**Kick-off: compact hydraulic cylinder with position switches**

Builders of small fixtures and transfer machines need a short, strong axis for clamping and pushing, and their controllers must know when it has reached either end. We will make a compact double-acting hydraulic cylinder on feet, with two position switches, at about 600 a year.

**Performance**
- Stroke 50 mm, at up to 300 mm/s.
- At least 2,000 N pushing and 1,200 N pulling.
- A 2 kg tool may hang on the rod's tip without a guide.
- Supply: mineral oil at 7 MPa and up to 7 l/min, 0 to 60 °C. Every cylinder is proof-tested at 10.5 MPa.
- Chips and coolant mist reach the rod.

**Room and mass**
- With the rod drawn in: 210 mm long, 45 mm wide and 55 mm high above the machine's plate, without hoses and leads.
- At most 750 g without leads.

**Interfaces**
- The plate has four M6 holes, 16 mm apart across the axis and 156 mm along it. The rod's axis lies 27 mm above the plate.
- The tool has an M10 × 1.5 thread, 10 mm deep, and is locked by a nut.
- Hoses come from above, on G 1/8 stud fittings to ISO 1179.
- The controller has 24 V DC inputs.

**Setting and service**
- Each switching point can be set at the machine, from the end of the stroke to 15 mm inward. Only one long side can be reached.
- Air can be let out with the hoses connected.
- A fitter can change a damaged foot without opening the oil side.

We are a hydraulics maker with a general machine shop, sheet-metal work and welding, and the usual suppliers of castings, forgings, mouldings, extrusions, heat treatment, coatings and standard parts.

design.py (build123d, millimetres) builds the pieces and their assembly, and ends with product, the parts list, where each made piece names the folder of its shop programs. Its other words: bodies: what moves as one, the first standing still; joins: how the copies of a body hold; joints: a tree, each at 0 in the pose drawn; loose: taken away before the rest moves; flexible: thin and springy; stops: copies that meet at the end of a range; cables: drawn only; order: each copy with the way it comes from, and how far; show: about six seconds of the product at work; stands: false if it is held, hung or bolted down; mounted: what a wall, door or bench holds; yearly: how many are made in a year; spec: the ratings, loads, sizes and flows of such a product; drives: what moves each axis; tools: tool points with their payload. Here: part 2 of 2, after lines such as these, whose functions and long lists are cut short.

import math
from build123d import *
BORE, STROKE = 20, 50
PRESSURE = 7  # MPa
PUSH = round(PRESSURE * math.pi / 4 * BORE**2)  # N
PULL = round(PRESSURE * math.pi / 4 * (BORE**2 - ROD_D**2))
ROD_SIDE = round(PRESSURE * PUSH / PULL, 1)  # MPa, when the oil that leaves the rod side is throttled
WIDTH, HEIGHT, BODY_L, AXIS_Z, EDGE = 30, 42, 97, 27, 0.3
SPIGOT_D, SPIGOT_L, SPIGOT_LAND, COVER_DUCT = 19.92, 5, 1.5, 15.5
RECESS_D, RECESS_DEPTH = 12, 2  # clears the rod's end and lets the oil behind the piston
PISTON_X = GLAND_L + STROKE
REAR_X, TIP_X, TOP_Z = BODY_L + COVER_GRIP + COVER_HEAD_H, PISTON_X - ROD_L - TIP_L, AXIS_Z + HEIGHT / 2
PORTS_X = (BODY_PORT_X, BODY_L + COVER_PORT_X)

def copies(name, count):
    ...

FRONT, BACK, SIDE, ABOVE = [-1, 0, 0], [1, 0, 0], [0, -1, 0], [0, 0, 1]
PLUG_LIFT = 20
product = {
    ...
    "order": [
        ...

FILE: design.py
        {"put": copies("Clamp bar", 2), "from": SIDE, "travel": 15},
        {"put": copies("Clamp screw", 4), "from": SIDE, "travel": 15},  # 0.6 N m at most
        {"put": ["Label-1"], "from": ABOVE, "travel": 5},
        {"put": copies("Port plug", 2), "from": ABOVE, "travel": 10},
    ],
    "show": [{"move": {"front plug": PLUG_LIFT, "rear plug": PLUG_LIFT}, "seconds": 1},
             {"move": {"stroke": STROKE}, "seconds": 1.5}, {"move": {"stroke": 0}, "seconds": 1},
             {"move": {"stroke": STROKE}, "seconds": 1.5}, {"move": {"stroke": 0}, "seconds": 1}],
    "stands": False,
    "mounted": ["Foot-1", "Foot-2"],
    "spec": {
        "grams": 660,
        "volts": 24,
        "mates": [["Body-1", "G1/8"], ["Head cover-1", "G1/8"], ["Piston rod-1", "M10"]],
        "work": [{"drive": "stroke", "by": "fluid", "out": "stroke", "travel": STROKE, "newtons": 2000, "rated": PUSH}],
        "loads": [{"in": "Body-1", "bar": 10 * ROD_SIDE}, {"in": "Head cover-1", "bar": 10 * PRESSURE},
                  {"on": "Piston rod-1", "newtons": PUSH, "way": BACK, "at": [TIP_X, 0, AXIS_Z]},
                  {"on": "Piston rod-1", "newtons": PULL, "way": FRONT, "at": [TIP_X, 0, AXIS_Z]}],
        "flows": [{"of": "oil", "bar": 10 * PRESSURE, "in": [PORTS_X[0], 0, TOP_Z - 6], "out": [PISTON_X - 5, 0, AXIS_Z + 8], "bore": 3},
                  {"of": "oil", "bar": 10 * PRESSURE, "in": [PORTS_X[1], 0, TOP_Z - 6], "out": [BODY_L - SPIGOT_L + RECESS_DEPTH, 0, AXIS_Z], "bore": 3}],
    },
}
